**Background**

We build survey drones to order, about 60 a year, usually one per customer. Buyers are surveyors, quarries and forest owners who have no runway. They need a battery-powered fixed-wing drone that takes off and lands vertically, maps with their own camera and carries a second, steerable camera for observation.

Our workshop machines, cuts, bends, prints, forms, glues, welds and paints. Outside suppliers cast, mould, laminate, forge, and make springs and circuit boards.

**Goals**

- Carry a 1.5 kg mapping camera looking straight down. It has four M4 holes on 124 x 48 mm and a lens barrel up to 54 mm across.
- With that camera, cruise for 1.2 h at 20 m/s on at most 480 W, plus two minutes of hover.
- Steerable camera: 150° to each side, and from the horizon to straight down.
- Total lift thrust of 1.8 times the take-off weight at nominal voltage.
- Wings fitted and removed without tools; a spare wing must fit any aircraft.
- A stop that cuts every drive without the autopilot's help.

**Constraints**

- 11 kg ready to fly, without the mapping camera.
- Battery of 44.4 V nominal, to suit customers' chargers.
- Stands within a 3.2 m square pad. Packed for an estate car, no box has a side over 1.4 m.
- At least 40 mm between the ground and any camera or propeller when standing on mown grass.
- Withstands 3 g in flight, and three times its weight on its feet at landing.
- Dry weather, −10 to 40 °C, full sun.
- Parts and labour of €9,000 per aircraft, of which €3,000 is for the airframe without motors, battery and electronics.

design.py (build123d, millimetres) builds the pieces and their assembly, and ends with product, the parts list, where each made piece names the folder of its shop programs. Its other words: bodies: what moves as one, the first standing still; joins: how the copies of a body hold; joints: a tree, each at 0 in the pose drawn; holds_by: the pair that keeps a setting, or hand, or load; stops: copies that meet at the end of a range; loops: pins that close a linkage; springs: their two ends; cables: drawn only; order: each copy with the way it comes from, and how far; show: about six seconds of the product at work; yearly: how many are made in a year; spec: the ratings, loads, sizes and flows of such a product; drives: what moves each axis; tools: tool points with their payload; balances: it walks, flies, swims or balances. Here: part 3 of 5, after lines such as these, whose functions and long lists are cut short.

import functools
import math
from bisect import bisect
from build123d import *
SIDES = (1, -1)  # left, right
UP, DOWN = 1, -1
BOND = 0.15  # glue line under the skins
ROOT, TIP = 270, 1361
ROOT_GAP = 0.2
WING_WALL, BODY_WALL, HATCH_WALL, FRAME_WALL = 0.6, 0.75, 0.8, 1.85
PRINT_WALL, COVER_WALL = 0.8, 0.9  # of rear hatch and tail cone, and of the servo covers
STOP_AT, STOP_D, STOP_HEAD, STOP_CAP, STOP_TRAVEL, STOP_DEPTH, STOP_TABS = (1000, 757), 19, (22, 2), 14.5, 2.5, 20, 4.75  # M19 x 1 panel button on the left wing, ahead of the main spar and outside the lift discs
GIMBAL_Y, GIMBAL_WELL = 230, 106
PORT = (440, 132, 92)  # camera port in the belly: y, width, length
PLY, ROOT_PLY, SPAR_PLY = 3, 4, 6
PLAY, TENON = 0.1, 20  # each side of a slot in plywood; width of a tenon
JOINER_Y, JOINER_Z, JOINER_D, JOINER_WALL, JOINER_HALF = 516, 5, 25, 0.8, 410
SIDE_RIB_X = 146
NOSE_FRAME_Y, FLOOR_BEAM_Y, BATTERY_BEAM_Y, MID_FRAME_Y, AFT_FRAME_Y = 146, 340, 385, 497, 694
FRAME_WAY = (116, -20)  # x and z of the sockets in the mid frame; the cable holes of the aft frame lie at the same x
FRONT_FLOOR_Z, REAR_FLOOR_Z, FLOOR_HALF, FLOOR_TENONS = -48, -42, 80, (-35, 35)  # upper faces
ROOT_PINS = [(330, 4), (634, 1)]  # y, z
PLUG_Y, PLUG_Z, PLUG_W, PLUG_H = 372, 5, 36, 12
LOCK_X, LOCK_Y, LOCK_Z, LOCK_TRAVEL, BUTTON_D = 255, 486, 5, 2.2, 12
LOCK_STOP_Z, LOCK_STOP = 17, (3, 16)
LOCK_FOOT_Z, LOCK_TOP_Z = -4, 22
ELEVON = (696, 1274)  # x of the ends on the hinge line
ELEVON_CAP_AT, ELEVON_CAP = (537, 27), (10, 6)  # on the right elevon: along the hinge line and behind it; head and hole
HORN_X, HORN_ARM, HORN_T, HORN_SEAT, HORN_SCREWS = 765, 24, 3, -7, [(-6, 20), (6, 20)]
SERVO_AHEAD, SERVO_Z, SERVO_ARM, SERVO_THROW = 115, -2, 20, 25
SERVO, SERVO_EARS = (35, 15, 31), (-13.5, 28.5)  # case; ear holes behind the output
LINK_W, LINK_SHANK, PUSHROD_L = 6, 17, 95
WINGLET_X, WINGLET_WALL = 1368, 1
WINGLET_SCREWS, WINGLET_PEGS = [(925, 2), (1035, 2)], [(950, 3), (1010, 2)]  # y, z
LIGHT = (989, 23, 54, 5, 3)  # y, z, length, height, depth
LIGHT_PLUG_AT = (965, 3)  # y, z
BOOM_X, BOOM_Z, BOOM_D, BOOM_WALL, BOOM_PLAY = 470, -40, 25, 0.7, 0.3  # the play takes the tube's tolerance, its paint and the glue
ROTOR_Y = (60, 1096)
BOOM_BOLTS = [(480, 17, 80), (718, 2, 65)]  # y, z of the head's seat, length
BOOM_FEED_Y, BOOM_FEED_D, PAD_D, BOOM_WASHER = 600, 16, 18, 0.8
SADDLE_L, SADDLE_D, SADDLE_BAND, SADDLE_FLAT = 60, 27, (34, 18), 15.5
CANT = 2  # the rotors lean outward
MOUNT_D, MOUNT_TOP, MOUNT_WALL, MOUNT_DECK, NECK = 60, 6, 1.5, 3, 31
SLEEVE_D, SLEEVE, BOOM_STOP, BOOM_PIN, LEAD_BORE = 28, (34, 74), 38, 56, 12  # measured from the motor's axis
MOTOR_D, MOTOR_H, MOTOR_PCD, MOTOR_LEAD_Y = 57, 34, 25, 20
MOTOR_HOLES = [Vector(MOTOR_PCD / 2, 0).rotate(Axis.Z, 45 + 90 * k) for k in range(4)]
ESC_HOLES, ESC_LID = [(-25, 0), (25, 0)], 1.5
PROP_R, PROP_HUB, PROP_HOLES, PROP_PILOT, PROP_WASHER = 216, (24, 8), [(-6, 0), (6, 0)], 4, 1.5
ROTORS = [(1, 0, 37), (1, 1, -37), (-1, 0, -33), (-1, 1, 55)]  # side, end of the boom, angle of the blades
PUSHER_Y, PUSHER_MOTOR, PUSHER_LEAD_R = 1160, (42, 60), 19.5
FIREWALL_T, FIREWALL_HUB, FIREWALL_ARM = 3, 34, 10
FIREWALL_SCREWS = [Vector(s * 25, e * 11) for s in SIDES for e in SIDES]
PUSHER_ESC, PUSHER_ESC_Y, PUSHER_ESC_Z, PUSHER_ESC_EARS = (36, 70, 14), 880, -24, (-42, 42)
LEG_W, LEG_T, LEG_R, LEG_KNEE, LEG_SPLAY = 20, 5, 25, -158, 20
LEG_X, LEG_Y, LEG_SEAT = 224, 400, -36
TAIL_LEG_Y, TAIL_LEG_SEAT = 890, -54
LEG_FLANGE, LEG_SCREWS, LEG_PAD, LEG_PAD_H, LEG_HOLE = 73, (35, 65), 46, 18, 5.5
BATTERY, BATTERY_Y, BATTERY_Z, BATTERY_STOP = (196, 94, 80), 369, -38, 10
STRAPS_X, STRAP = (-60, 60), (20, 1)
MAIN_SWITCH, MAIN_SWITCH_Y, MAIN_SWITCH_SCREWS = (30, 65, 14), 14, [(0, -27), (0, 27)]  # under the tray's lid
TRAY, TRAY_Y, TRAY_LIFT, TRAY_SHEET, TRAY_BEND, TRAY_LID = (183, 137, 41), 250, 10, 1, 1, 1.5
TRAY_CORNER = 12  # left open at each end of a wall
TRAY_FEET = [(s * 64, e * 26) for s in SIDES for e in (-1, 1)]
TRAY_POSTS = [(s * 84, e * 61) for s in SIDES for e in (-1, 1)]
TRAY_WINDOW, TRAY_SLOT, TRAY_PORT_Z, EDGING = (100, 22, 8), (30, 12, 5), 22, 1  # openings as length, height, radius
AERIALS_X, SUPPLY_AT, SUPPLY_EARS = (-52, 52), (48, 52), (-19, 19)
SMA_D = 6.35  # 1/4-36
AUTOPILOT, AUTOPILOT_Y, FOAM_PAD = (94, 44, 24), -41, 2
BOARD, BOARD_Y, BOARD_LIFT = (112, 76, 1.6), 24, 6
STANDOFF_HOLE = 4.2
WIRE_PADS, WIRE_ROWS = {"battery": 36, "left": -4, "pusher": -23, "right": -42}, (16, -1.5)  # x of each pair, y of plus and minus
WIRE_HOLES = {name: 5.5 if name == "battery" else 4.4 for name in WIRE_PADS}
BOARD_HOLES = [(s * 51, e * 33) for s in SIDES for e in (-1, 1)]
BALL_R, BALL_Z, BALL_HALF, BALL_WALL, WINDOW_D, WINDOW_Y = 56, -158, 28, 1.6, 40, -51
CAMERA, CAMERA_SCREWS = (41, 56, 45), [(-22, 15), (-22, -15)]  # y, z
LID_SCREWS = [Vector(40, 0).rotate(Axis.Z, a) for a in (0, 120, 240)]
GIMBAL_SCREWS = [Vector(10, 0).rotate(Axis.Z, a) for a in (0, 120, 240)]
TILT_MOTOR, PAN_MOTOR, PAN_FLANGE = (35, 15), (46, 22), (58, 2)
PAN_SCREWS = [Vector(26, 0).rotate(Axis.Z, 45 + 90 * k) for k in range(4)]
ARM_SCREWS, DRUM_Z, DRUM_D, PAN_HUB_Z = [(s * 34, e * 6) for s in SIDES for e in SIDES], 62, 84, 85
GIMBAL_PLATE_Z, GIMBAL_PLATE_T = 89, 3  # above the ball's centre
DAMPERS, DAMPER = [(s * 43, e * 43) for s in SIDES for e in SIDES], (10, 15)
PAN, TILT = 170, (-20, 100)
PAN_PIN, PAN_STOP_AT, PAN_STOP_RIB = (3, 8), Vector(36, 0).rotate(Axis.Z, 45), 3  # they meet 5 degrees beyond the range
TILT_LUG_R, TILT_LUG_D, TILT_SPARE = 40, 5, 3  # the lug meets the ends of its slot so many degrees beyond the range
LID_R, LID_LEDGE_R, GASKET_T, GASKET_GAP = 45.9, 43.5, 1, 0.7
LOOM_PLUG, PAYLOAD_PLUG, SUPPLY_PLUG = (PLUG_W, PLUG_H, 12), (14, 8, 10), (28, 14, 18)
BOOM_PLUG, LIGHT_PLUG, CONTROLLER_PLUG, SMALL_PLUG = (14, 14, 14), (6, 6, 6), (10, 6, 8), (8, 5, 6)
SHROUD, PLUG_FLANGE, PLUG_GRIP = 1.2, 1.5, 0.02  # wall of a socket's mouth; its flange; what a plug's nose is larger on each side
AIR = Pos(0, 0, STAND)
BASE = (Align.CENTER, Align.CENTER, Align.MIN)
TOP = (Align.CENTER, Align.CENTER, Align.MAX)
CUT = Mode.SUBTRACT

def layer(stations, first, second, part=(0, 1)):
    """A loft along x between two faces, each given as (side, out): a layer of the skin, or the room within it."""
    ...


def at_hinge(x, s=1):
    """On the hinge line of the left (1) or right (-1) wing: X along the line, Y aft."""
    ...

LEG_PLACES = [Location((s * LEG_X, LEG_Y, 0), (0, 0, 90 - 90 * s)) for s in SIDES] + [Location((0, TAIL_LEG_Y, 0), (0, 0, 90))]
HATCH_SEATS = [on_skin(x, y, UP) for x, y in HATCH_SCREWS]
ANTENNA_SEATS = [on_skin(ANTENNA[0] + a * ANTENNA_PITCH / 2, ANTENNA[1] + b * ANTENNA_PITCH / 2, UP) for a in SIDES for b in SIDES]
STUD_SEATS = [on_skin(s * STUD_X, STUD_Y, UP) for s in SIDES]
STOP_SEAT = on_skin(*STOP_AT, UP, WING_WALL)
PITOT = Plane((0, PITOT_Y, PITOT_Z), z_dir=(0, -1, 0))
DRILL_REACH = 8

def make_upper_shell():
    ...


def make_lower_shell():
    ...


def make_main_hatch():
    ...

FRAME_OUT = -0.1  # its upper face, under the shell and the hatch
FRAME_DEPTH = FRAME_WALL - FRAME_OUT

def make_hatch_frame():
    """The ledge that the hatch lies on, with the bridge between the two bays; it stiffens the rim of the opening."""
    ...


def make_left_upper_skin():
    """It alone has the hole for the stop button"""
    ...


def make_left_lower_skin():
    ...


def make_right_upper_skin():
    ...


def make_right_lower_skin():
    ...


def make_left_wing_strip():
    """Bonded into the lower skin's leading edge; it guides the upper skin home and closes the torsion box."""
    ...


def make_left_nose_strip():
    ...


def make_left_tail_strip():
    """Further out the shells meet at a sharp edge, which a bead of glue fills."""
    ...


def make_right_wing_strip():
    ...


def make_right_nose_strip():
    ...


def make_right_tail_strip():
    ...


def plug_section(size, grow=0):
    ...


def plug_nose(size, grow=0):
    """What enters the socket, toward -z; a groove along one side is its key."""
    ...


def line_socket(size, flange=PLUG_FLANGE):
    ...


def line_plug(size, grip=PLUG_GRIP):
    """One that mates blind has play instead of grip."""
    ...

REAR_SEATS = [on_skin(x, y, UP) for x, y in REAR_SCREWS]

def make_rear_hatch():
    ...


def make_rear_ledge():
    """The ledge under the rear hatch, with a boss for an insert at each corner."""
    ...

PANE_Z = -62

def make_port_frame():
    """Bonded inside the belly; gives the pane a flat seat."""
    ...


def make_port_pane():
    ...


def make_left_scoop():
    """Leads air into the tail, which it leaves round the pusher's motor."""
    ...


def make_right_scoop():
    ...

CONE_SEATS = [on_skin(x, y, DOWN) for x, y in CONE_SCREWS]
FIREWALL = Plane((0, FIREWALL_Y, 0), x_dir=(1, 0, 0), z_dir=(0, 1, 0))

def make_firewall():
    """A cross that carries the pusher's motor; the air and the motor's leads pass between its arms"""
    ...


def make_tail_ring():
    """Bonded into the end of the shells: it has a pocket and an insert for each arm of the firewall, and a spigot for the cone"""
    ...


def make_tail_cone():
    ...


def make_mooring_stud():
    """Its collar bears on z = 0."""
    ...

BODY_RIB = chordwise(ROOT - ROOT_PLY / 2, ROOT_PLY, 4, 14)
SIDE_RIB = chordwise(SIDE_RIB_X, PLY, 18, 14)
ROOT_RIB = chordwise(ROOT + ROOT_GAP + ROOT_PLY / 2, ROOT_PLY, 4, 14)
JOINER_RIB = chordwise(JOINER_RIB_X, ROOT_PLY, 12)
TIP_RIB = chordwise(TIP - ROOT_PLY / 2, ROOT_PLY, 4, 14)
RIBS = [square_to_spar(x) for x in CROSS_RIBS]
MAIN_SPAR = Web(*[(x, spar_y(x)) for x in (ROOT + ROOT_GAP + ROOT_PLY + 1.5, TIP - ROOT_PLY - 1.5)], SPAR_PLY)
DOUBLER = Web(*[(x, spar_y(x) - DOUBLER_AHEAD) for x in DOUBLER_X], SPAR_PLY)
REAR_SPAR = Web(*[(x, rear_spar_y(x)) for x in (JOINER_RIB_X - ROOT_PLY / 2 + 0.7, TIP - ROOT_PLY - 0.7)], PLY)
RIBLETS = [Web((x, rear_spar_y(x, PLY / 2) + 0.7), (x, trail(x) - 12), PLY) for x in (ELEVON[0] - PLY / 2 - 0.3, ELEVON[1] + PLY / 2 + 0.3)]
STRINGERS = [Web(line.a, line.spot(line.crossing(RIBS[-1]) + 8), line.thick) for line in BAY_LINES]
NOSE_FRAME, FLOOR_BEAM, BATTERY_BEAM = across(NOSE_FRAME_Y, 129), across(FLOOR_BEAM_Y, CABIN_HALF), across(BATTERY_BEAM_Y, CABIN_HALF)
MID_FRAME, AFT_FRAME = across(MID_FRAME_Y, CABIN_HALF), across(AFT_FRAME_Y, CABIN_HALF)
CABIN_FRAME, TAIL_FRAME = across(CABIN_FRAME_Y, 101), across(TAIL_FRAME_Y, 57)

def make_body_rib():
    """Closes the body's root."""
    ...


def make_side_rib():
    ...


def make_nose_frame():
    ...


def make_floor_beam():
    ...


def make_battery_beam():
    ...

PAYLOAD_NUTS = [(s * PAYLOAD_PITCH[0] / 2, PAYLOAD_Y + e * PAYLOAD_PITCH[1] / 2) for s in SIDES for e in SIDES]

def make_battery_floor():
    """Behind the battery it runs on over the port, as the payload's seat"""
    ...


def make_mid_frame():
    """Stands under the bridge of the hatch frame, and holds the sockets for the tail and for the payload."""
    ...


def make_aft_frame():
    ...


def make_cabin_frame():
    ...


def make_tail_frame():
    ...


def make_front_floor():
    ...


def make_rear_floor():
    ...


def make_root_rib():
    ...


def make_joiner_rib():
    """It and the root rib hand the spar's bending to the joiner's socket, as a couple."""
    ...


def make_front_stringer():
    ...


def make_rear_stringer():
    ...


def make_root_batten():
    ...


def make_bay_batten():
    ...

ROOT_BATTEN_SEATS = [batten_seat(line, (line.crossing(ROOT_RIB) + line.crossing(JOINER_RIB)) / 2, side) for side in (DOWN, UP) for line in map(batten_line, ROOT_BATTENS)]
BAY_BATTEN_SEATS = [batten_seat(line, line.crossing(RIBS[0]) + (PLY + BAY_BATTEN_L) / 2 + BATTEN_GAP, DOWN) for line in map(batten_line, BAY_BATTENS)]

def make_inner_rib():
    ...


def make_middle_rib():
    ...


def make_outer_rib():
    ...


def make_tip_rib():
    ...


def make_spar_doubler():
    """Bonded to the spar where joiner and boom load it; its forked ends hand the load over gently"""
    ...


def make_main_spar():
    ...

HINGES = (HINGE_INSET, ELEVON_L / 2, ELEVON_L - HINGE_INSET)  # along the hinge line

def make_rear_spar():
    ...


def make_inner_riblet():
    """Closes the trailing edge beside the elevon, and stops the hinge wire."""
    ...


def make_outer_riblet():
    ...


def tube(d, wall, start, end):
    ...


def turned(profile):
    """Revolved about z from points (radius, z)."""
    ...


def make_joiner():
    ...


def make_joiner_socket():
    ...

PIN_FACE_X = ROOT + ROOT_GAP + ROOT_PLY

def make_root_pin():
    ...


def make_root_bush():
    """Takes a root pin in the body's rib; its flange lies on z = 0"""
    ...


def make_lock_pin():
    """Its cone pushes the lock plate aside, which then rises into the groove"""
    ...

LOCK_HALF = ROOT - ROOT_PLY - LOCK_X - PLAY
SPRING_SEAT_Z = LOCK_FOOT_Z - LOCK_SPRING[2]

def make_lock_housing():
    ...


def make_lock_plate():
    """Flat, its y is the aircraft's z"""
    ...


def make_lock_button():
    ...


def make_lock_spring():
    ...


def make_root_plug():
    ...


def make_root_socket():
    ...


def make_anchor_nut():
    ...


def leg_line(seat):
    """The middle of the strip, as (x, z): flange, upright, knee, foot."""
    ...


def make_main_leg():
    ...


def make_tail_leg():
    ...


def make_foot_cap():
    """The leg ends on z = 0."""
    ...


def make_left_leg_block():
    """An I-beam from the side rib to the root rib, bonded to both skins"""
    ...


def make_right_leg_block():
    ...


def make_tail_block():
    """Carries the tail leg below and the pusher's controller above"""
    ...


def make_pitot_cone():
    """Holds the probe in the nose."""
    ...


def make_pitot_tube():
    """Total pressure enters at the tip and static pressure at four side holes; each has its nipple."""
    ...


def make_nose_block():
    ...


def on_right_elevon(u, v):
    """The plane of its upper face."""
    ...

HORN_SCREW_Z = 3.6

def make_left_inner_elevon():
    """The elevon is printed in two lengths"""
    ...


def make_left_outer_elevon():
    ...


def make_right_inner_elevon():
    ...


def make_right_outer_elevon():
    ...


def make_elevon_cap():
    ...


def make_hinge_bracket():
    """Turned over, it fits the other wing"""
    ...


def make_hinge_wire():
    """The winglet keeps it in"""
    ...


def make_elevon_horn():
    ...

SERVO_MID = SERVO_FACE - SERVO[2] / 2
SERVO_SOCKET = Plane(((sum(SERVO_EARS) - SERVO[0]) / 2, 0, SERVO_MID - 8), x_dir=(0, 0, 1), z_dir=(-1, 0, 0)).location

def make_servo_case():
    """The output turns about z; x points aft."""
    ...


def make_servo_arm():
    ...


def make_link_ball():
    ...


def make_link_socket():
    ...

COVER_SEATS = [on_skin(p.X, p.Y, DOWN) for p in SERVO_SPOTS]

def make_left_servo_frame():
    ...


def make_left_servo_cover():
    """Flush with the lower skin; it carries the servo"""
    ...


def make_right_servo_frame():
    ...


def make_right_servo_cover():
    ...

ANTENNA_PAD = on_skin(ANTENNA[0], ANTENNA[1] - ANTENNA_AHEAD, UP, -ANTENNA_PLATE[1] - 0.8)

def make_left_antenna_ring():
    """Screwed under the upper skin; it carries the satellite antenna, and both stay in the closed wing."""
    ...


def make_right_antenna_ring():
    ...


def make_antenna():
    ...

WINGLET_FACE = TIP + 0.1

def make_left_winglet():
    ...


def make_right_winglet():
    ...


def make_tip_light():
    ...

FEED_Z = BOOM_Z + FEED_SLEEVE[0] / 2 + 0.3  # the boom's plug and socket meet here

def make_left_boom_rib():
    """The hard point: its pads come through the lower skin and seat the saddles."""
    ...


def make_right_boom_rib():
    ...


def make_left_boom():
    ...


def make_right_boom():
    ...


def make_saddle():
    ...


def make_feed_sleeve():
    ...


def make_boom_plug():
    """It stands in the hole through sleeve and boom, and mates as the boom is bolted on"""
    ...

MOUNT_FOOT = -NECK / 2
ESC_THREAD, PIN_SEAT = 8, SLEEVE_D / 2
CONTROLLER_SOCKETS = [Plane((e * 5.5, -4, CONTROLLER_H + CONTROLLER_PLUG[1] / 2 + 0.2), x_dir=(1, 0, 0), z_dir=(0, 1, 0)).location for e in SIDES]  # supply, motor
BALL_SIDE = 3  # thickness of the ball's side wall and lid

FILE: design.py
BEARING, BEARING_X, BEARING_PLAY, BEARING_FLOAT = (10, 19, 5), BALL_HALF + 2, 0.03, 0.5  # 6800; it floats on its journal, as the motor locates the ball
JOURNAL_D, JOURNAL_FLANGE = 12, (18, 1.5)
JOURNAL_L, JOURNAL_SEAT = BALL_SIDE + BEARING_X - BALL_HALF + BEARING[2], (BEARING[0] - BEARING_PLAY) / 2
JOURNAL_STEP = JOURNAL_L - BEARING[2] - BEARING_FLOAT
JOURNAL = [(0, JOURNAL_L), (JOURNAL_SEAT - 0.5, JOURNAL_L), (JOURNAL_SEAT, JOURNAL_L - 0.5), (JOURNAL_SEAT, JOURNAL_STEP), (JOURNAL_D / 2, JOURNAL_STEP), (JOURNAL_D / 2, 0), (JOURNAL_FLANGE[0] / 2, 0), (JOURNAL_FLANGE[0] / 2, -JOURNAL_FLANGE[1]), (0, -JOURNAL_FLANGE[1])]


def make_ball_lid():
    """Closes the ball and carries its journal; z points out of the ball"""
    with BuildPart() as lid:
        Cylinder(LID_R, BALL_SIDE, align=BASE)
        chamfer(lid.edges().sort_by(Axis.Z)[0], 0.3)
        Cylinder(JOURNAL_D / 2 + PLAY, 10, mode=CUT)
        with Locations([(p.X, p.Y, 1) for p in LID_SCREWS]):
            Cylinder(1.25, 10, mode=CUT)
            Cylinder(2.4, 5, align=BASE, mode=CUT)
    return lid.part


def make_lid_gasket():
    """The lid squeezes it by 30 %"""
    return tube(2 * LID_R, LID_R - LID_LEDGE_R - PLAY, 0, GASKET_T)


def make_tilt_journal():
    return turned(JOURNAL)


def make_camera():
    with BuildPart() as camera:
        Box(*CAMERA)
        with Locations(Plane.XZ):
            Cylinder(17, -WINDOW_Y - 5, align=BASE)
        with Locations(Plane.YZ.offset(CAMERA[0] / 2)):
            with Locations(CAMERA_SCREWS):
                Cylinder(1.25, 5, align=TOP, mode=CUT)
    return camera.part


def make_window():
    with BuildPart() as window:
        Cylinder(WINDOW_D / 2, 2, align=TOP)
    return window.part

def make_tilt_rotor():
    r, length = TILT_MOTOR[0] / 2, TILT_MOTOR[1]
    with BuildPart() as rotor:
        add(turned([(3, 0), (r, 0), (r, length - 4.5), (r - 2, length - 4.5), (r - 2, 4), (4.5, 4), (4.5, length - 1), (3, length - 1)]))
        with Locations(GIMBAL_SCREWS):
            Cylinder(1.25, 3.6, align=BASE, mode=CUT)
    return rotor.part


def make_tilt_stator():
    r, length = TILT_MOTOR[0] / 2, TILT_MOTOR[1]
    with BuildPart() as stator:
        add(turned([(4.53, 4.1), (r - 2.3, 4.1), (r - 2.3, length - 4), (r, length - 4), (r, length), (4.53, length)]))
        with Locations([(p.X, p.Y, length) for p in GIMBAL_SCREWS]):
            Cylinder(1.25, 5, align=TOP, mode=CUT)
    return stator.part


CHEEK_X, CHEEK_T, ARM = BALL_HALF + 1, 2, (22, 10)
CHEEK_R = math.sqrt(BALL_R**2 - (CHEEK_X + CHEEK_T) ** 2)
CHEEK_SCREW, CHEEK_BOSS, CHEEK_SEAT = (0, -36), 36, 37.5  # under the ball's side
MOTOR_BACK, TILT_LEAD_Z = BALL_HALF + TILT_MOTOR[1], 14


def yoke_arm(hub):
    """A disc beside the ball and a post up to the drum; z points away from the ball, y up."""
    with BuildPart() as arm:
        add(turned([(hub[0][0], CHEEK_X), (CHEEK_R, CHEEK_X), (CHEEK_R, CHEEK_X + CHEEK_T), *hub[:0:-1]]))
        with Locations((0, DRUM_Z, CHEEK_X)):
            Box(ARM[0], DRUM_Z - 34, ARM[1], align=(Align.CENTER, Align.MAX, Align.MIN))
        with Locations((*CHEEK_SCREW, CHEEK_X)):
            Cylinder(3, CHEEK_BOSS - CHEEK_X, align=BASE)
            Cylinder(0.9, 20, mode=CUT)
        with Locations(Plane.XZ.offset(-DRUM_Z)):
            with Locations([(y, x) for x, y in ARM_SCREWS if x > 0]):
                Cylinder(0.9, 2 * 10, mode=CUT)
            with Locations((0, ARM_SCREWS[0][0] + 1)):
                Cylinder(2.2, 2 * 30, mode=CUT)  # the lead runs up inside
    return arm.part


def make_motor_arm():
    r = TILT_MOTOR[0] / 2 + 1
    with BuildPart() as arm:
        add(yoke_arm([(r, CHEEK_X), (r, MOTOR_BACK), (4, MOTOR_BACK), (4, MOTOR_BACK + 2.5), (r + 1.5, MOTOR_BACK + 2.5), (r + 1.5, CHEEK_X + CHEEK_T)]))
        with Locations([(p.X, p.Y, MOTOR_BACK) for p in GIMBAL_SCREWS]):
            Cylinder(1.4, 10, mode=CUT)
        with Locations((0, TILT_LEAD_Z, MOTOR_BACK)):
            Cylinder(2.5, 10, mode=CUT)  # for the motor's leads
        swing = TILT[1] - TILT[0] + 2 * TILT_SPARE
        with BuildSketch(Plane.XY.offset(CHEEK_X)):
            SlotArc(CenterArc((0, 0), TILT_LUG_R, -swing / 2, swing, mode=Mode.PRIVATE), TILT_LUG_D + 1)
        extrude(amount=CHEEK_T, mode=CUT)
    return arm.part


CUP_D, CUP_FLANGE, CUP_OPENING = 22, (25, 1.5), 17
CUP_DEPTH, CUP_SEAT = BEARING_X + BEARING[2] - CHEEK_X, (BEARING[1] + BEARING_PLAY) / 2
CUP_OUTSIDE = [(CUP_D / 2 - 0.3, 0), (CUP_D / 2, 0.3), (CUP_D / 2, CUP_DEPTH), (CUP_FLANGE[0] / 2, CUP_DEPTH), (CUP_FLANGE[0] / 2, CUP_DEPTH + CUP_FLANGE[1])]
CUP_INSIDE = [(CUP_SEAT + 0.5, 0), (CUP_SEAT, 0.5), (CUP_SEAT, CUP_DEPTH), (CUP_OPENING / 2, CUP_DEPTH), (CUP_OPENING / 2, CUP_DEPTH + CUP_FLANGE[1])]


def make_bearing_arm():
    r, back = CUP_D / 2 + PLAY, CHEEK_X + CUP_DEPTH
    return yoke_arm([(r, CHEEK_X), (r, back), (r + 2.5, back), (r + 2.5, CHEEK_X + CHEEK_T)])


def make_bearing_cup():
    return turned([*CUP_OUTSIDE, *CUP_INSIDE[::-1]])


def make_cheek():
    with BuildPart() as cheek:
        Sphere(BALL_R)
        Sphere(BALL_R - 1.2, mode=CUT)
        with Locations((*CHEEK_SCREW, CHEEK_BOSS)):
            Cylinder(3.6, 12, align=BASE)
        Sphere(BALL_R, mode=Mode.INTERSECT)
        split(bisect_by=Plane.XY.offset(CHEEK_X + CHEEK_T + 0.05))
        with Locations((*CHEEK_SCREW, CHEEK_SEAT)):
            Cylinder(1.25, 10, mode=CUT)
            Cylinder(2.4, 12, align=BASE, mode=CUT)
        with Locations((0, 30, CHEEK_X + ARM[1] + 0.3)):
            Box(ARM[0] + 0.6, 40, 20, align=(Align.CENTER, Align.MIN, Align.MAX), mode=CUT)
    return cheek.part


DRUM_FLOOR = 2.5


def make_pan_drum():
    r, floor, top = DRUM_D / 2, DRUM_Z + DRUM_FLOOR, GIMBAL_PLATE_Z - 1.5
    with BuildPart() as drum:
        add(turned([(4, PAN_HUB_Z), (16, PAN_HUB_Z), (16, floor), (r - 2.5, floor), (r - 1.3, top), (r, top), (r - 1, DRUM_Z), (14.5, DRUM_Z), (14.5, PAN_HUB_Z - 3), (4, PAN_HUB_Z - 3)]))
        with BuildSketch(Plane.XY.offset(floor)):
            SlotCenterPoint(PAN_STOP_AT * -1.01, PAN_STOP_AT * -0.92, PAN_STOP_RIB)
        extrude(amount=top - floor)
        with Locations([(p.X, p.Y, PAN_HUB_Z) for p in GIMBAL_SCREWS]):
            Cylinder(1.4, 10, mode=CUT)
        with Locations([(x, y, DRUM_Z) for x, y in ARM_SCREWS]):
            Cylinder(1.25, 8, mode=CUT)
        with Locations((ARM_SCREWS[0][0] + 1, 0, DRUM_Z)):
            Cylinder(2.2, 8, mode=CUT)
        with Locations(Plane.YZ.offset(15) * Pos(0, DRUM_Z + 11)):
            Cylinder(5, 8, mode=CUT)  # from the hollow shaft to the arm
    return drum.part


def make_gimbal_plate():
    with BuildPart() as plate:
        with BuildSketch():
            Circle(DRUM_D / 2 + 4)
            RectangleRounded(84, 84, 4)
            with Locations(DAMPERS):
                Circle(6.5)
                Circle(1.7, mode=CUT)
            Circle(16, mode=CUT)
            with PolarLocations(0, 4):
                SlotArc(CenterArc((0, 0), 35, -24, 48, mode=Mode.PRIVATE), 10, mode=CUT)
            with Locations(PAN_SCREWS):
                Circle(1.25, mode=CUT)
            with Locations(PAN_STOP_AT):
                Circle(PAN_PIN[0] / 2, mode=CUT)
        extrude(amount=GIMBAL_PLATE_T)
    return plate.part


def make_pan_stator():
    r, length = PAN_MOTOR[0] / 2, PAN_MOTOR[1]
    with BuildPart() as stator:
        add(turned([(15.03, 0), (PAN_FLANGE[0] / 2, 0), (PAN_FLANGE[0] / 2, PAN_FLANGE[1]), (r, PAN_FLANGE[1]), (r, length - 2), (r - 2, length), (6, length), (3, length - 2.5), (3, length - 3), (15.03, length - 3)]))
        with Locations(PAN_SCREWS):
            Cylinder(1.4, 10, mode=CUT)
    return stator.part


def make_pan_rotor():
    foot = PAN_HUB_Z - GIMBAL_PLATE_Z - GIMBAL_PLATE_T
    with BuildPart() as rotor:
        add(tube(30, 12, foot, PAN_MOTOR[1] - 3.1))
        with Locations([(p.X, p.Y, foot) for p in GIMBAL_SCREWS]):
            Cylinder(1.25, 5, align=BASE, mode=CUT)
    return rotor.part


def make_damper():
    r, high = DAMPER[0] / 2, DAMPER[1]
    return turned([(1.5, 0), (r, 0), (r, 2), (r - 1.2, high / 2), (r, high - 2), (r, high), (1.5, high), (1.5, high + 8), (0, high + 8), (0, 5), (1.5, 5)])


# ---------------------------------------------------------------- equipment tray, battery and boxes
TRAY_FLAT = [size / 2 - TRAY_SHEET - TRAY_BEND for size in TRAY[:2]]  # half the floor, up to the bends
WALL_H = TRAY[2] - 0.5


def tray_floor():
    with BuildSketch(mode=Mode.PRIVATE) as floor:
        Rectangle(2 * TRAY_FLAT[0], 2 * TRAY_FLAT[1])
        with Locations(*TRAY_FEET, *TRAY_POSTS):
            Circle(1.7, mode=CUT)
        with Locations([(x, BOARD_Y + y) for x, y in BOARD_HOLES]):
            Circle(STANDOFF_HOLE / 2, mode=CUT)
        with Locations((0, BOARD_Y)):
            RectangleRounded(92, 62, 10, mode=CUT)
    return floor.sketch


def tray_wall_holes(turn):
    """Of the wall that faces aft (0), right (90), forward (180) or left (270): along it as seen from inside, and up from the tray's underside."""
    with BuildSketch(mode=Mode.PRIVATE) as holes:
        with Locations((0, TRAY_PORT_Z)):
            RectangleRounded(*(TRAY_SLOT if turn == 180 else TRAY_WINDOW))
            if turn == 180:
                with Locations([(x, 0) for x in AERIALS_X]):
                    Circle(3.25)
    return holes.sketch


TRAY_WALLS = [(turn, TRAY_FLAT[turn % 180 == 0], TRAY[turn % 180 != 0] - 2 * TRAY_CORNER) for turn in (0, 90, 180, 270)]  # turn, distance of the bend, length


def make_tray_pan():
    outer = TRAY_BEND + TRAY_SHEET
    with BuildPart() as pan:
        extrude(tray_floor(), TRAY_SHEET)
        for turn, away, length in TRAY_WALLS:
            with BuildPart(mode=Mode.PRIVATE) as wall:
                with BuildSketch(Plane.YZ):
                    with BuildLine():
                        CenterArc((away, outer), outer, -90, 90)
                        CenterArc((away, outer), TRAY_BEND, -90, 90)
                        Polyline((away + outer, outer), (away + outer, WALL_H), (away + TRAY_BEND, WALL_H), (away + TRAY_BEND, outer))
                        Line((away, 0), (away, TRAY_SHEET))
                    make_face()
                extrude(amount=length / 2, both=True)
                extrude(Plane.XZ.offset(-away) * tray_wall_holes(turn), 5, both=True, mode=CUT)
            add(wall.part, rotation=(0, 0, turn))
    return pan.part


def edging(opening):
    """A rubber channel round an opening, about the middle of the sheet"""
    grown = lambda by: (opening[0] + 2 * by, opening[1] + 2 * by, opening[2] + by)
    with BuildPart() as trim:
        with BuildSketch():
            RectangleRounded(*grown(EDGING))
            RectangleRounded(*grown(-EDGING), mode=CUT)
        extrude(amount=TRAY_SHEET / 2 + EDGING, both=True)
        with BuildSketch():
            RectangleRounded(*grown(2 * EDGING))
            RectangleRounded(*opening, mode=CUT)
        extrude(amount=TRAY_SHEET / 2, both=True, mode=CUT)
    return trim.part


def make_tray_lid():
    with BuildPart() as lid:
        with BuildSketch() as plan:
            Rectangle(*TRAY[:2])
            chamfer(plan.vertices(), 5)
            with Locations(TRAY_POSTS):
                Circle(1.7, mode=CUT)
            with Locations([(s * 46, -4) for s in SIDES]):
                RectangleRounded(60, 76, 6, mode=CUT)
            with Locations([(x, SUPPLY_AT[1]) for x in (-50, -4)]):
                SlotOverall(32, 9, mode=CUT)
            with Locations(SUPPLY_AT):
                add(plug_section(SUPPLY_PLUG, 2 * PLAY), mode=CUT)
                with Locations([(x, 0) for x in SUPPLY_EARS]):
                    Circle(1.4, mode=CUT)
            with Locations((0, MAIN_SWITCH_Y)):
                add(plug_section(SMALL_PLUG, 1), mode=CUT)
                with Locations(MAIN_SWITCH_SCREWS):
                    Circle(1.4, mode=CUT)
        extrude(amount=TRAY_LID)
    return lid.part


def make_power_board():
    with BuildPart() as board:
        with BuildSketch():
            RectangleRounded(*BOARD[:2], 3)
            with Locations(BOARD_HOLES):
                Circle(1.6, mode=CUT)
            for name, x in WIRE_PADS.items():
                with Locations([(x, y) for y in WIRE_ROWS]):
                    Circle(WIRE_HOLES[name] / 2, mode=CUT)
        extrude(amount=BOARD[2])
    return board.part


def case(size, edge):
    """The plain case of a bought box."""
    with BuildPart() as box:
        Box(*size, align=BASE)
        chamfer(box.edges(), edge)
    return box.part


def make_autopilot():
    wide, long, high = AUTOPILOT
    with BuildPart() as autopilot:
        add(case((wide, long, high / 2), 1.5))
        add(case((38, 38, high), 2))
        with Locations([(s * 33, y, high / 2) for s in SIDES for y in (-13, 0, 13)]):
            Box(16, 5, 6, mode=CUT)  # keyed sockets
    return autopilot.part


def make_battery():
    long, wide, high = BATTERY
    with BuildPart() as battery:
        add(case(BATTERY, 4))
        with BuildSketch(Plane.XY.offset(high)):
            RectangleRounded(long - 36, wide - 26, 5)
        extrude(amount=-0.8, mode=CUT)
        for e in SIDES:
            with BuildSketch(Plane.XZ.offset(e * wide / 2)):
                with Locations([(x, high / 2) for x in (-38, -18, 28, 48)]):
                    Rectangle(66, 5, rotation=48)
            extrude(amount=1, both=True, mode=CUT)
        with BuildSketch(Plane.YZ.offset(long / 2)):
            with Locations((14, high / 2 + 12)):
                RectangleRounded(44, 14, 3)  # charge lamps and balance socket
        extrude(amount=-2, mode=CUT)
    return battery.part


def strap(size):
    """Hook-and-loop, round the box and under the floor."""
    with BuildPart() as band:
        with BuildSketch(Plane.YZ):
            with Locations((0, (size[2] - PLY) / 2)):
                RectangleRounded(size[1] + 2 * STRAP[1], size[2] + PLY + 2 * STRAP[1], STRAP[1])
                Rectangle(size[1], size[2] + PLY, mode=CUT)
        extrude(amount=STRAP[0] / 2, both=True)
    return band.part


def make_supply_socket():
    """Its ears lie under the lid, which is z = 0."""
    with BuildPart() as socket:
        with Locations((0, 0, SUPPLY_PLUG[2] / 2)):
            add(line_socket(SUPPLY_PLUG, 0))
        with Locations([(x, 0) for x in SUPPLY_EARS]):
            Box(12, 9, 5, align=TOP)
            Cylinder(1.25, 10, mode=CUT)
    return socket.part


def make_main_switch():
    """Its top lies on z = 0, with the socket for the stop button's lead"""
    with BuildPart() as switch:
        with Locations((0, 0, -MAIN_SWITCH[2])):
            add(case(MAIN_SWITCH, 1))
        add(plug_nose(SMALL_PLUG), mode=CUT)
        with Locations(MAIN_SWITCH_SCREWS):
            Cylinder(1.25, 6, align=TOP, mode=CUT)
    return switch.part


def make_aerial():
    """An angled SMA bulkhead socket with a stub aerial; the wall lies on z = 0."""
    with BuildPart() as aerial:
        Cylinder(SMA_D / 2, 4, align=TOP)
        with BuildSketch():
            RegularPolygon(4.6, 6)
        extrude(amount=4)
        with Locations((0, 0, 4)):
            Box(7, 7, 7, align=BASE)
        with Locations(Plane.XZ * Pos(0, 7.5)):
            Cylinder(3, 26, align=TOP)
    return aerial.part


def make_stop_plate():
    """Bonded under the left upper skin to stiffen it round the stop button, with a flat seat for the nut"""
    with BuildPart() as plate:
        add(layer((STOP_AT[0] - 40, STOP_AT[0] + 40), (UP, FRAME_OUT), (UP, -2), (0.15, 0.6)))
        with BuildSketch():
            with Locations(STOP_AT):
                Circle(24)
        extrude(amount=40, mode=Mode.INTERSECT)
        with Locations(STOP_SEAT):
            Cylinder(STOP_D / 2 + 2 * PLAY, 2 * DRILL_REACH, mode=CUT)
        with Locations(STOP_SEAT.offset(STOP_NUT_Z)):
            Cylinder(14, 10, align=TOP, mode=CUT)
    return plate.part


def make_stop_button():
    """The head bears on z = 0."""
    r, (head, high) = STOP_D / 2, STOP_HEAD
    bore = [(0, -0.6 - STOP_TRAVEL), (STOP_CAP / 2 + PLAY, -0.6 - STOP_TRAVEL), (STOP_CAP / 2 + PLAY, high)]
    with BuildPart() as button:
        add(turned([*bore, (head / 2 - 0.8, high), (head / 2, high - 0.8), (head / 2, 0), (r, 0), (r, -10), (r - 1, -10), (r - 1, 5 - STOP_DEPTH), (0, 5 - STOP_DEPTH)]))
        with Locations([(e * STOP_TABS, 0, -STOP_DEPTH) for e in (-1, 0, 1)]):
            Box(0.5, 2.8, 5, align=BASE)
    return button.part


def make_stop_cap():
    with BuildPart() as cap:
        with Locations((0, 0, -0.5)):
            Cylinder(STOP_CAP / 2, STOP_HEAD[1] + 0.8, align=BASE)
        fillet(cap.edges().sort_by(Axis.Z)[-1], 0.25)
    return cap.part


# ---------------------------------------------------------------- standard parts
@functools.cache
def screw(kind, d, length):
    """The head bears on z = 0 and the shank points to -z."""
    r = d / 2
    head, high = {"cap": {2.5: (4.5, 2.5), 3: (5.5, 3), 4: (7, 4), 5: (8.5, 5)}, "button": {2.5: (4.7, 1.4), 3: (5.7, 1.65), 4: (7.6, 2.2)}, "tapping": {2.2: (4.2, 1.8)}}[kind][d]
    crown = [(head / 2, 0.9 * high), (0.45 * head, high)] if kind == "cap" else [(head / 2, 0.2 * high), (0.42 * head, 0.65 * high), (0.27 * head, high)]
    tip = [(0.1 * d, -length), (r, 0.8 * d - length)] if kind == "tapping" else [(0.38 * d, -length), (r, 0.12 * d - length)]
    with BuildPart() as piece:
        add(turned([(0, -length), *tip, (r, 0), (head / 2, 0), *crown, (0, high)]))
        with BuildSketch(Plane.XY.offset(high)):
            RegularPolygon((0.8 if kind == "cap" else 0.6) * r, 6, major_radius=False)
        extrude(amount=-0.55 * high, mode=CUT)
    return piece.part


@functools.cache
def lock_nut(d):
    flats, hexagon, high = {2.5: (5, 2, 2.75), 3: (5.5, 2.4, 4), 4: (7, 3.2, 5)}[d]
    with BuildPart() as nut:
        with BuildSketch():
            RegularPolygon(flats / 2, 6, major_radius=False)
        extrude(amount=hexagon)
        Cylinder(0.46 * flats, high, align=BASE)
        Cylinder(d / 2, high, align=BASE, mode=CUT)
    return nut.part


def plain_nut(d, flats, high):
    with BuildPart() as nut:
        with BuildSketch():
            RegularPolygon(flats / 2, 6, major_radius=False)
            Circle(d / 2, mode=CUT)
        extrude(amount=high)
    return nut.part


def dowel(d, length):
    return turned([(0, 0), (0.4 * d, 0), (d / 2, 0.1 * d), (d / 2, length - 0.1 * d), (0.4 * d, length), (0, length)])


def spacer(length):
    """Hexagonal, M3 in both ends."""
    with BuildPart() as post:
        with BuildSketch():
            RegularPolygon(2.75, 6, major_radius=False, rotation=30)
        extrude(amount=length)
        deep = min(8, length / 2)
        with Locations((0, 0, 0), (0, 0, length - deep)):
            Cylinder(1.5, deep, align=BASE, mode=CUT)
    return post.part


def make_pushrod():
    return turned([(0, 0), (1.25, 0), (1.25, -PUSHROD_L), (0, -PUSHROD_L)])


# ---------------------------------------------------------------- where each copy lies
AFT, FORWARD, ABOVE, BELOW = (0, 1, 0), (0, -1, 0), (0, 0, 1), (0, 0, -1)
OVER = Rot(180, 0, 0)


def facing(origin, z_dir, x_dir=None):
    return Plane(origin, x_dir=x_dir, z_dir=z_dir).location


def sided(plane, s, keep_x=False):
    """A plane of the left wing, or its counterpart on the right."""
    turn = lambda v: (s * v.X, v.Y, v.Z)
    return AIR * facing(turn(plane.origin), turn(plane.z_dir), turn(plane.x_dir) if keep_x else None)


def around(places, spots, z=0, turn=Location()):
    """Each spot of a pattern, at height z, on each of the places."""
    return [place * Pos(Vector(spot).X, Vector(spot).Y, z) * turn for place in places for spot in spots]


def raised(places, z, turn=Location()):
    return around(places, [(0, 0)], z, turn)


def link_ends(s):
    """The balls on the servo's arm and on the horn, across the hinge line."""
    return [Vector(s * (HORN_T + LINK_W) / 2, v, z) for v, z in ((-SERVO_AHEAD, SERVO_Z - SERVO_ARM), (0, -HORN_ARM))]


LOCKS = [AIR * Pos(s * LOCK_X, LOCK_Y) * Rot(0, 0, 90 - 90 * s) for s in SIDES]
LEGS = [AIR * place * Pos(0, 0, seat) for place, seat in zip(LEG_PLACES, (LEG_SEAT, LEG_SEAT, TAIL_LEG_SEAT))]
FOOT_X, FOOT_Z = leg_line(LEG_SEAT)[-1]
LEG_SPOTS = [(-x, 0) for x in LEG_SCREWS]
ELEVONS = {s: AIR * at_hinge(ELEVON[0], s) for s in SIDES}
HORNS = {s: AIR * at_hinge(HORN_X, s) for s in SIDES}
SERVOS = {s: HORNS[s] * Pos(0, -SERVO_AHEAD, SERVO_Z) for s in SIDES}
LINKS = [HORNS[s] * facing(a, (s, 0, 0), b - a) for s in SIDES for a, b in (link_ends(s), link_ends(s)[::-1])]
LINK_L = (link_ends(1)[0] - link_ends(1)[1]).length
MOUNTS = [AIR * Pos(s * BOOM_X, ROTOR_Y[end], BOOM_Z) * Rot(0, s * CANT, 0) * Rot(0, 0, 180 * end) for s, end, _ in ROTORS]
BELLS = [mount * Pos(0, 0, MOUNT_TOP) * Rot(0, 0, angle) for mount, (_, _, angle) in zip(MOUNTS, ROTORS)]
PUSHER = AIR * FIREWALL.offset(FIREWALL_T).location
HUBS = [*raised(BELLS, MOTOR_H), PUSHER * Pos(0, 0, PUSHER_MOTOR[1])]
ESC = AIR * Pos(0, PUSHER_ESC_Y, PUSHER_ESC_Z)
ESC_SPOTS = [(0, y) for y in PUSHER_ESC_EARS]
BALL = AIR * Pos(0, GIMBAL_Y, BALL_Z)
YOKE = [BALL * facing((0, 0, 0), (s, 0, 0), (0, s, 0)) for s in SIDES]
LID = BALL * facing((BALL_SIDE - BALL_HALF, 0, 0), (-1, 0, 0), AFT)
PLATE_TOP = GIMBAL_PLATE_Z + GIMBAL_PLATE_T
PAN_BASE = AIR * Pos(0, TRAY_Y, FRONT_FLOOR_Z + TRAY_LIFT)
BOARD_BASE = PAN_BASE * Pos(0, BOARD_Y)
SUPPLY = PAN_BASE * Pos(*SUPPLY_AT, TRAY[2])
AERIALS = [PAN_BASE * facing((x, -TRAY[1] / 2, TRAY_PORT_Z), FORWARD, (1, 0, 0)) for x in AERIALS_X]
SWITCH = PAN_BASE * Pos(0, MAIN_SWITCH_Y, TRAY[2])
STOP = AIR * STOP_SEAT.location
STOP_NUT_Z = -2.4  # the flat seat in the stop plate
SOCKETS_Y = MID_FRAME_Y - PLY / 2 - PLUG_FLANGE
LOOMS = [
    *(AIR * facing((s * (SIDE_RIB_X - PLY / 2 - PLUG_FLANGE), PLUG_Y, PLUG_Z), (-s, 0, 0), AFT) for s in SIDES),
    AIR * facing((-FRAME_WAY[0], SOCKETS_Y, FRAME_WAY[1]), FORWARD, (1, 0, 0)),
]
FEEDS = [AIR * facing((s * BOOM_X, BOOM_FEED_Y, FEED_Z), BELOW, (1, 0, 0)) for s in SIDES]
LIGHT_PLUGS = [AIR * facing((s * TIP, *LIGHT_PLUG_AT), (s, 0, 0), AFT) for s in SIDES]
SERVO_CASES = [SERVOS[s] * facing((0, 0, 0), (s, 0, 0), AFT) for s in SIDES]
BOLT_SEATS = [AIR * Pos(s * BOOM_X, y, z) for s in SIDES for y, z, _ in BOOM_BOLTS]
BOLT_SPOTS = [(s * BOOM_X, y) for s in SIDES for y, _, _ in BOOM_BOLTS]

AT = {
    "Hatch nut": [AIR * seat.offset(-FRAME_DEPTH - 0.2).location for seat in HATCH_SEATS],
    "Hatch screw": [AIR * seat.offset(HATCH_WALL).location for seat in HATCH_SEATS],
    "Rear hatch insert": [AIR * seat.offset(-0.3).location for seat in REAR_SEATS],
    "Rear hatch screw": [AIR * seat.offset(PRINT_WALL).location for seat in REAR_SEATS],
    "Stud nut": [AIR * seat.offset(-BOND).location for seat in STUD_SEATS],
    "Mooring stud": [AIR * seat.offset(BODY_WALL + 0.03).location for seat in STUD_SEATS],
    "Payload nut": around([AIR], PAYLOAD_NUTS, BATTERY_Z - PLY),
    "Payload socket": [AIR * facing((FRAME_WAY[0], SOCKETS_Y, FRAME_WAY[1]), FORWARD, (1, 0, 0))],
    "Loom socket": LOOMS,
    "Root bush": [AIR * facing((s * (ROOT - ROOT_PLY), y, z), (s, 0, 0)) for s in SIDES for y, z in ROOT_PINS],
    "Lock plate": [lock * Plane.YZ.location for lock in LOCKS],
    "Lock stop": [lock * facing((LOCK_HALF - 0.3, 0, LOCK_STOP_Z), (-1, 0, 0)) for lock in LOCKS],
    "Root socket": [AIR * facing((s * (ROOT - ROOT_PLY), PLUG_Y, PLUG_Z), (s, 0, 0), AFT) for s in SIDES],
    "Leg insert": around(LEGS, LEG_SPOTS, 0, OVER),
    "Leg screw": around(LEGS, LEG_SPOTS, -LEG_T, OVER),
    "Foot cap": [AIR * place * Pos(FOOT_X, 0, FOOT_Z) * Rot(0, -LEG_SPLAY, 0) for place in LEG_PLACES],
    "Root batten": [sided(seat, s, keep_x=True) for s in SIDES for seat in ROOT_BATTEN_SEATS],
    "Bay batten": [sided(seat, s, keep_x=True) for s in SIDES for seat in BAY_BATTEN_SEATS],
    "Root pin": [AIR * facing((s * PIN_FACE_X, y, z), (-s, 0, 0)) for s in SIDES for y, z in ROOT_PINS],
    "Lock pin": [AIR * facing((s * PIN_FACE_X, LOCK_Y, LOCK_Z), (-s, 0, 0)) for s in SIDES],
    "Root plug": [AIR * facing((s * PIN_FACE_X, PLUG_Y, PLUG_Z), (-s, 0, 0), AFT) for s in SIDES],
    "Joiner socket": [AIR * facing((s * (ROOT + ROOT_GAP), JOINER_Y, JOINER_Z), (s, 0, 0)) for s in SIDES],
    "Winglet nut": [AIR * facing((s * (TIP - ROOT_PLY), y, z), (s, 0, 0)) for s in SIDES for y, z in WINGLET_SCREWS],
    "Winglet screw": [AIR * facing((s * WINGLET_X, y, z), (s, 0, 0)) for s in SIDES for y, z in WINGLET_SCREWS],
    "Tip light": [AIR * facing((s * WINGLET_FACE, *LIGHT[:2]), (-s, 0, 0), AFT) for s in SIDES],
    "Light socket": LIGHT_PLUGS,
    "Light plug": LIGHT_PLUGS,
    "Satellite antenna": [sided(ANTENNA_PAD, s) for s in SIDES],
    "Antenna screw": [sided(seat.offset(WING_WALL), s) for s in SIDES for seat in ANTENNA_SEATS],
    "Cover screw": [sided(seat.offset(WING_WALL), s) for s in SIDES for seat in COVER_SEATS],
    "Hinge bracket": [ELEVONS[s] * Pos(s * u, 0) * Rot(0, 90 - 90 * s, 0) for s in SIDES for u in HINGES],
    "Hinge wire": [ELEVONS[s] * facing((s * 0.3, 0, 0), (s, 0, 0)) for s in SIDES],
    "Elevon cap": [ELEVONS[-1] * on_right_elevon(*ELEVON_CAP_AT)],
    "Horn screw": around(HORNS.values(), HORN_SCREWS, HORN_SCREW_Z),
    "Servo": SERVO_CASES,
    "Servo plug": [place * SERVO_SOCKET for place in SERVO_CASES],
    "Servo arm": [SERVOS[s] * facing((0, 0, 0), (s, 0, 0), BELOW) for s in SIDES],
    "Servo screw": [SERVOS[s] * Pos(s * SERVO_MID, v, 1) for s in SIDES for v in SERVO_EARS],
    "Pushrod": [link * facing(((LINK_L - PUSHROD_L) / 2, 0, 0), (-1, 0, 0)) for link in LINKS[::2]],
    "Rod nut": [link * facing((LINK_SHANK, 0, 0), (1, 0, 0)) for link in LINKS],
    "Link screw": raised(LINKS, LINK_W / 2),
    "Link nut": raised(LINKS, -LINK_W / 2 - HORN_T, OVER),
    "Saddle": [AIR * facing((*spot, BOOM_Z), AFT, ABOVE) for spot in BOLT_SPOTS],
    "Feed sleeve": [AIR * facing((s * BOOM_X, BOOM_FEED_Y, BOOM_Z), AFT, ABOVE) for s in SIDES],
    "Boom socket": FEEDS,
    "Controller plug": [place * socket for place in raised(MOUNTS, MOUNT_FOOT) for socket in CONTROLLER_SOCKETS],
    "Bolt washer": BOLT_SEATS,
    "Front boom bolt": raised(BOLT_SEATS[::2], BOOM_WASHER),
    "Rear boom bolt": raised(BOLT_SEATS[1::2], BOOM_WASHER),
    "Boom washer": around([AIR], BOLT_SPOTS, BOOM_Z - SADDLE_FLAT, OVER),
    "Boom nut": around([AIR], BOLT_SPOTS, BOOM_Z - SADDLE_FLAT - BOOM_WASHER, OVER),
    "Mount screw": around(MOUNTS, [(0, BOOM_PIN)], PIN_SEAT),
    "Mount nut": around(MOUNTS, [(0, BOOM_PIN)], -PIN_SEAT, OVER),
    "Motor screw": around(MOUNTS, MOTOR_HOLES, MOUNT_TOP - MOUNT_DECK, OVER),
    "Controller screw": around(MOUNTS, ESC_HOLES, MOUNT_FOOT - ESC_LID, OVER),
    "Propeller washer": raised(HUBS, PROP_HUB[1]),
    "Propeller screw": around(HUBS, PROP_HOLES, PROP_HUB[1] + PROP_WASHER),
    "Pusher screw": around([PUSHER], MOTOR_HOLES, -FIREWALL_T, OVER),
    "Firewall insert": around([PUSHER], FIREWALL_SCREWS, -FIREWALL_T),
    "Firewall screw": around([PUSHER], FIREWALL_SCREWS),
    "Cone screw": [AIR * seat.offset(PLAY + PRINT_WALL).location for seat in CONE_SEATS],
    "Tail insert": around([ESC], ESC_SPOTS),
    "Tail screw": around([ESC], ESC_SPOTS, 2),
    "Camera screw": around(YOKE[:1], CAMERA_SCREWS, BALL_HALF - 2.5),
    "Tilt rotor screw": around(YOKE[:1], GIMBAL_SCREWS, BALL_HALF - BALL_SIDE, OVER),
    "Tilt stator screw": around(YOKE[:1], GIMBAL_SCREWS, MOTOR_BACK + 2.5),
    "Ball lid screw": around([LID], LID_SCREWS, 1),
    "Cheek screw": around(YOKE, [CHEEK_SCREW], CHEEK_SEAT),
    "Arm screw": around([BALL], ARM_SCREWS, DRUM_Z + DRUM_FLOOR),
    "Drum screw": around([BALL], GIMBAL_SCREWS, PAN_HUB_Z - 3, OVER),
    "Pan stator screw": around([BALL], PAN_SCREWS, PLATE_TOP + PAN_FLANGE[1]),
    "Pan stop": around([BALL], [PAN_STOP_AT], PLATE_TOP, OVER),
    "Damper": around([BALL], DAMPERS, PLATE_TOP),
    "Damper screw": around([BALL], DAMPERS, GIMBAL_PLATE_Z, OVER),
    "Damper nut": around([BALL], DAMPERS, FRONT_FLOOR_Z - BALL_Z),
    "Tray foot": around([PAN_BASE], TRAY_FEET, -TRAY_LIFT),
    "Floor screw": around([PAN_BASE], TRAY_FEET, -TRAY_LIFT - PLY, OVER),
    "Tray screw": around([PAN_BASE], TRAY_FEET, TRAY_SHEET),
    "Tray post": around([PAN_BASE], TRAY_POSTS, TRAY_SHEET),
    "Post screw": around([PAN_BASE], TRAY_POSTS, 0, OVER),
    "Tray lid screw": around([PAN_BASE], TRAY_POSTS, TRAY[2] + TRAY_LID),
    "Board standoff": around([BOARD_BASE], BOARD_HOLES),
    "Board screw": around([BOARD_BASE], BOARD_HOLES, BOARD_LIFT + BOARD[2]),
    "Socket screw": around([SUPPLY], [(x, 0) for x in SUPPLY_EARS], TRAY_LID),
    "Switch screw": around([SWITCH], MAIN_SWITCH_SCREWS, TRAY_LID),
    "Window edging": [PAN_BASE * facing((s * (TRAY[0] - TRAY_SHEET) / 2, 0, TRAY_PORT_Z), (s, 0, 0), AFT) for s in SIDES],

    "Slot edging": [PAN_BASE * facing((0, (TRAY_SHEET - TRAY[1]) / 2, TRAY_PORT_Z), FORWARD, (1, 0, 0))],
    "Aerial": AERIALS,
    "Aerial nut": raised(AERIALS, -TRAY_SHEET, OVER),
    "Stop nut": raised([STOP], STOP_NUT_Z, OVER),
}

if __name__ == "__main__":
    assembly = Compound(
        children=[
            AIR * make_lower_shell(),  # Lower shell-1
            AIR * make_upper_shell(),  # Upper shell-1
            AIR * make_left_nose_strip(),  # Left nose strip-1
            AIR * make_right_nose_strip(),  # Right nose strip-1
            AIR * make_left_tail_strip(),  # Left tail strip-1
            AIR * make_right_tail_strip(),  # Right tail strip-1
            *[place * make_anchor_nut() for place in AT["Stud nut"]],  # Stud nut
            *[place * make_mooring_stud() for place in AT["Mooring stud"]],  # Mooring stud
            AIR * make_hatch_frame(),  # Hatch frame-1
            AIR * make_main_hatch(),  # Main hatch-1
            *[place * make_anchor_nut() for place in AT["Hatch nut"]],  # Hatch nut
            *[place * screw("button", 4, 10) for place in AT["Hatch screw"]],  # Hatch screw
            AIR * make_rear_ledge(),  # Rear ledge-1
            AIR * make_rear_hatch(),  # Rear hatch-1
            *[place * tube(4, 0.5, -5, 0) for place in AT["Rear hatch insert"]],  # Rear hatch insert
            *[place * screw("button", 3, 6) for place in AT["Rear hatch screw"]],  # Rear hatch screw
            AIR * make_port_frame(),  # Port frame-1
            AIR * Pos(0, PORT[0], PANE_Z) * make_port_pane(),  # Port pane-1
            AIR * make_stop_plate(),  # Stop plate-1
            STOP * make_stop_button(),  # Stop button-1
            STOP * make_stop_cap(),  # Stop cap-1
            *[place * plain_nut(STOP_D, STOP_HEAD[0], 3) for place in AT["Stop nut"]],  # Stop nut
            AIR * make_left_scoop(),  # Left scoop-1
            AIR * make_right_scoop(),  # Right scoop-1
            NOSE_FRAME.place() * make_nose_frame(),  # Nose frame-1
            FLOOR_BEAM.place() * make_floor_beam(),  # Floor beam-1
            BATTERY_BEAM.place() * make_battery_beam(),  # Battery beam-1
            AIR * Pos(0, 0, BATTERY_Z) * make_battery_floor(),  # Battery floor-1
            *[place * make_anchor_nut() for place in AT["Payload nut"]],  # Payload nut
            *[place * line_socket(PAYLOAD_PLUG) for place in AT["Payload socket"]],  # Payload socket
            *[place * line_socket(LOOM_PLUG) for place in LOOMS],  # Loom socket
            *[place * line_plug(LOOM_PLUG) for place in LOOMS],  # Loom plug
            MID_FRAME.place() * make_mid_frame(),  # Mid frame-1
            AFT_FRAME.place() * make_aft_frame(),  # Aft frame-1
            CABIN_FRAME.place() * make_cabin_frame(),  # Cabin frame-1
            TAIL_FRAME.place() * make_tail_frame(),  # Tail frame-1
            AIR * make_tail_ring(),  # Tail ring-1
            *[place * tube(4, 0.5, -5, 0) for place in AT["Firewall insert"]],  # Firewall insert
            AIR * FIREWALL.location * make_firewall(),  # Firewall-1
            AIR * make_tail_cone(),  # Tail cone-1
            *[place * screw("tapping", 2.2, 6.5) for place in AT["Cone screw"]],  # Cone screw
            AIR * Pos(0, 0, FRONT_FLOOR_Z) * make_front_floor(),  # Front floor-1
            AIR * Pos(0, 0, REAR_FLOOR_Z) * make_rear_floor(),  # Rear floor-1
            *[SIDE_RIB.place(s) * make_side_rib() for s in SIDES],  # Side rib
            *[BODY_RIB.place(s) * make_body_rib() for s in SIDES],  # Body rib
            AIR * facing((0, JOINER_Y, JOINER_Z), (1, 0, 0)) * make_joiner(),  # Joiner-1
            *[place * make_lock_housing() for place in LOCKS],  # Lock housing
            *[place * make_lock_plate() for place in AT["Lock plate"]],  # Lock plate
            *[place * make_lock_spring() for place in raised(LOCKS, SPRING_SEAT_Z)],  # Lock spring
            *[place * make_lock_button() for place in raised(LOCKS, LOCK_TOP_Z + 2.5)],  # Lock button
            *[place * dowel(*LOCK_STOP) for place in AT["Lock stop"]],  # Lock stop
            *[place * make_root_socket() for place in AT["Root socket"]],  # Root socket
            *[place * make_root_bush() for place in AT["Root bush"]],  # Root bush
            AIR * make_left_leg_block(),  # Left leg block-1
            AIR * make_right_leg_block(),  # Right leg block-1
            AIR * make_tail_block(),  # Tail block-1
            *[AIR * place * make_main_leg() for place in LEG_PLACES[:2]],  # Main leg
            AIR * LEG_PLACES[2] * make_tail_leg(),  # Tail leg-1
            *[place * make_foot_cap() for place in AT["Foot cap"]],  # Foot cap
            *[place * tube(6, 0.5, -9.5, 0) for place in AT["Leg insert"]],  # Leg insert
            *[place * screw("cap", 5, 14) for place in AT["Leg screw"]],  # Leg screw
            AIR * make_nose_block(),  # Nose block-1
            AIR * PITOT.location * make_pitot_cone(),  # Pitot cone-1
            AIR * PITOT.location * make_pitot_tube(),  # Pitot tube-1
            AIR * make_left_lower_skin(),  # Left lower skin-1
            AIR * make_left_upper_skin(),  # Left upper skin-1
            AIR * make_right_lower_skin(),  # Right lower skin-1
            AIR * make_right_upper_skin(),  # Right upper skin-1
            AIR * make_left_wing_strip(),  # Left wing strip-1
            AIR * make_right_wing_strip(),  # Right wing strip-1
            *[STRINGERS[0].place(s) * make_front_stringer() for s in SIDES],  # Front stringer
            *[STRINGERS[1].place(s) * make_rear_stringer() for s in SIDES],  # Rear stringer
            *[place * make_root_batten() for place in AT["Root batten"]],  # Root batten
            *[place * make_bay_batten() for place in AT["Bay batten"]],  # Bay batten
            *[MAIN_SPAR.place(s) * make_main_spar() for s in SIDES],  # Main spar
            *[DOUBLER.place(s) * make_spar_doubler() for s in SIDES],  # Spar doubler
            *[REAR_SPAR.place(s) * make_rear_spar() for s in SIDES],  # Rear spar
            *[ROOT_RIB.place(s) * make_root_rib() for s in SIDES],  # Root rib
            *[JOINER_RIB.place(s) * make_joiner_rib() for s in SIDES],  # Joiner rib
            *[RIBS[0].place(s) * make_inner_rib() for s in SIDES],  # Inner rib
            *[RIBS[1].place(s) * make_middle_rib() for s in SIDES],  # Middle rib
            *[RIBS[2].place(s) * make_outer_rib() for s in SIDES],  # Outer rib
            *[TIP_RIB.place(s) * make_tip_rib() for s in SIDES],  # Tip rib
            *[RIBLETS[0].place(s) * make_inner_riblet() for s in SIDES],  # Inner riblet
            *[RIBLETS[1].place(s) * make_outer_riblet() for s in SIDES],  # Outer riblet
            AIR * make_left_boom_rib(),  # Left boom rib-1
            AIR * make_right_boom_rib(),  # Right boom rib-1
            *[place * make_joiner_socket() for place in AT["Joiner socket"]],  # Joiner socket
            *[place * make_root_pin() for place in AT["Root pin"]],  # Root pin
            *[place * make_lock_pin() for place in AT["Lock pin"]],  # Lock pin
            *[place * make_root_plug() for place in AT["Root plug"]],  # Root plug
            AIR * make_left_antenna_ring(),  # Left antenna ring-1
            AIR * make_right_antenna_ring(),  # Right antenna ring-1
            *[place * make_antenna() for place in AT["Satellite antenna"]],  # Satellite antenna
            *[place * screw("tapping", 2.2, 6.5) for place in AT["Antenna screw"]],  # Antenna screw
            AIR * make_left_winglet(),  # Left winglet-1
            AIR * make_right_winglet(),  # Right winglet-1
            *[place * make_anchor_nut() for place in AT["Winglet nut"]],  # Winglet nut
            *[place * screw("cap", 4, 16) for place in AT["Winglet screw"]],  # Winglet screw
            *[place * make_tip_light() for place in AT["Tip light"]],  # Tip light
            *[place * line_socket(LIGHT_PLUG, 0) for place in LIGHT_PLUGS],  # Light socket
            *[place * line_plug(LIGHT_PLUG, -2 * PLAY) for place in LIGHT_PLUGS],  # Light plug
            ELEVONS[1] * make_left_inner_elevon(),  # Left inner elevon-1
            ELEVONS[1] * make_left_outer_elevon(),  # Left outer elevon-1
            ELEVONS[-1] * make_right_inner_elevon(),  # Right inner elevon-1
            ELEVONS[-1] * make_right_outer_elevon(),  # Right outer elevon-1
            *[place * make_hinge_bracket() for place in AT["Hinge bracket"]],  # Hinge bracket
            *[place * make_hinge_wire() for place in AT["Hinge wire"]],  # Hinge wire
            *[place * make_elevon_cap() for place in AT["Elevon cap"]],  # Elevon cap
            *[place * make_elevon_horn() for place in HORNS.values()],  # Elevon horn
            *[place * screw("tapping", 2.2, 16) for place in AT["Horn screw"]],  # Horn screw
            AIR * make_left_servo_frame(),  # Left servo frame-1
            AIR * make_right_servo_frame(),  # Right servo frame-1
            AIR * make_left_servo_cover(),  # Left servo cover-1
            AIR * make_right_servo_cover(),  # Right servo cover-1
            *[place * screw("tapping", 2.2, 6.5) for place in AT["Cover screw"]],  # Cover screw
            *[place * make_servo_case() for place in AT["Servo"]],  # Servo
            *[place * make_servo_arm() for place in AT["Servo arm"]],  # Servo arm
            *[place * line_plug(SMALL_PLUG) for place in AT["Servo plug"]],  # Servo plug
            *[place * screw("tapping", 2.2, 6.5) for place in AT["Servo screw"]],  # Servo screw
            *[place * make_pushrod() for place in AT["Pushrod"]],  # Pushrod
            *[place * plain_nut(2.5, 5, 2) for place in AT["Rod nut"]],  # Rod nut
            *[place * make_link_socket() for place in LINKS],  # Link socket
            *[place * make_link_ball() for place in LINKS],  # Link ball
            *[place * screw("cap", 2.5, 14) for place in AT["Link screw"]],  # Link screw
            *[place * lock_nut(2.5) for place in AT["Link nut"]],  # Link nut
            AIR * Pos(BOOM_X, 0, BOOM_Z) * make_left_boom(),  # Left boom-1
            AIR * Pos(-BOOM_X, 0, BOOM_Z) * make_right_boom(),  # Right boom-1
            *[place * make_saddle() for place in AT["Saddle"]],  # Saddle
            *[place * make_feed_sleeve() for place in AT["Feed sleeve"]],  # Feed sleeve
            *[place * line_socket(BOOM_PLUG) for place in FEEDS],  # Boom socket
            *[place * make_boom_plug() for place in FEEDS],  # Boom plug
            *[place * screw("cap", 4, BOOM_BOLTS[0][2]) for place in AT["Front boom bolt"]],  # Front boom bolt
            *[place * screw("cap", 4, BOOM_BOLTS[1][2]) for place in AT["Rear boom bolt"]],  # Rear boom bolt
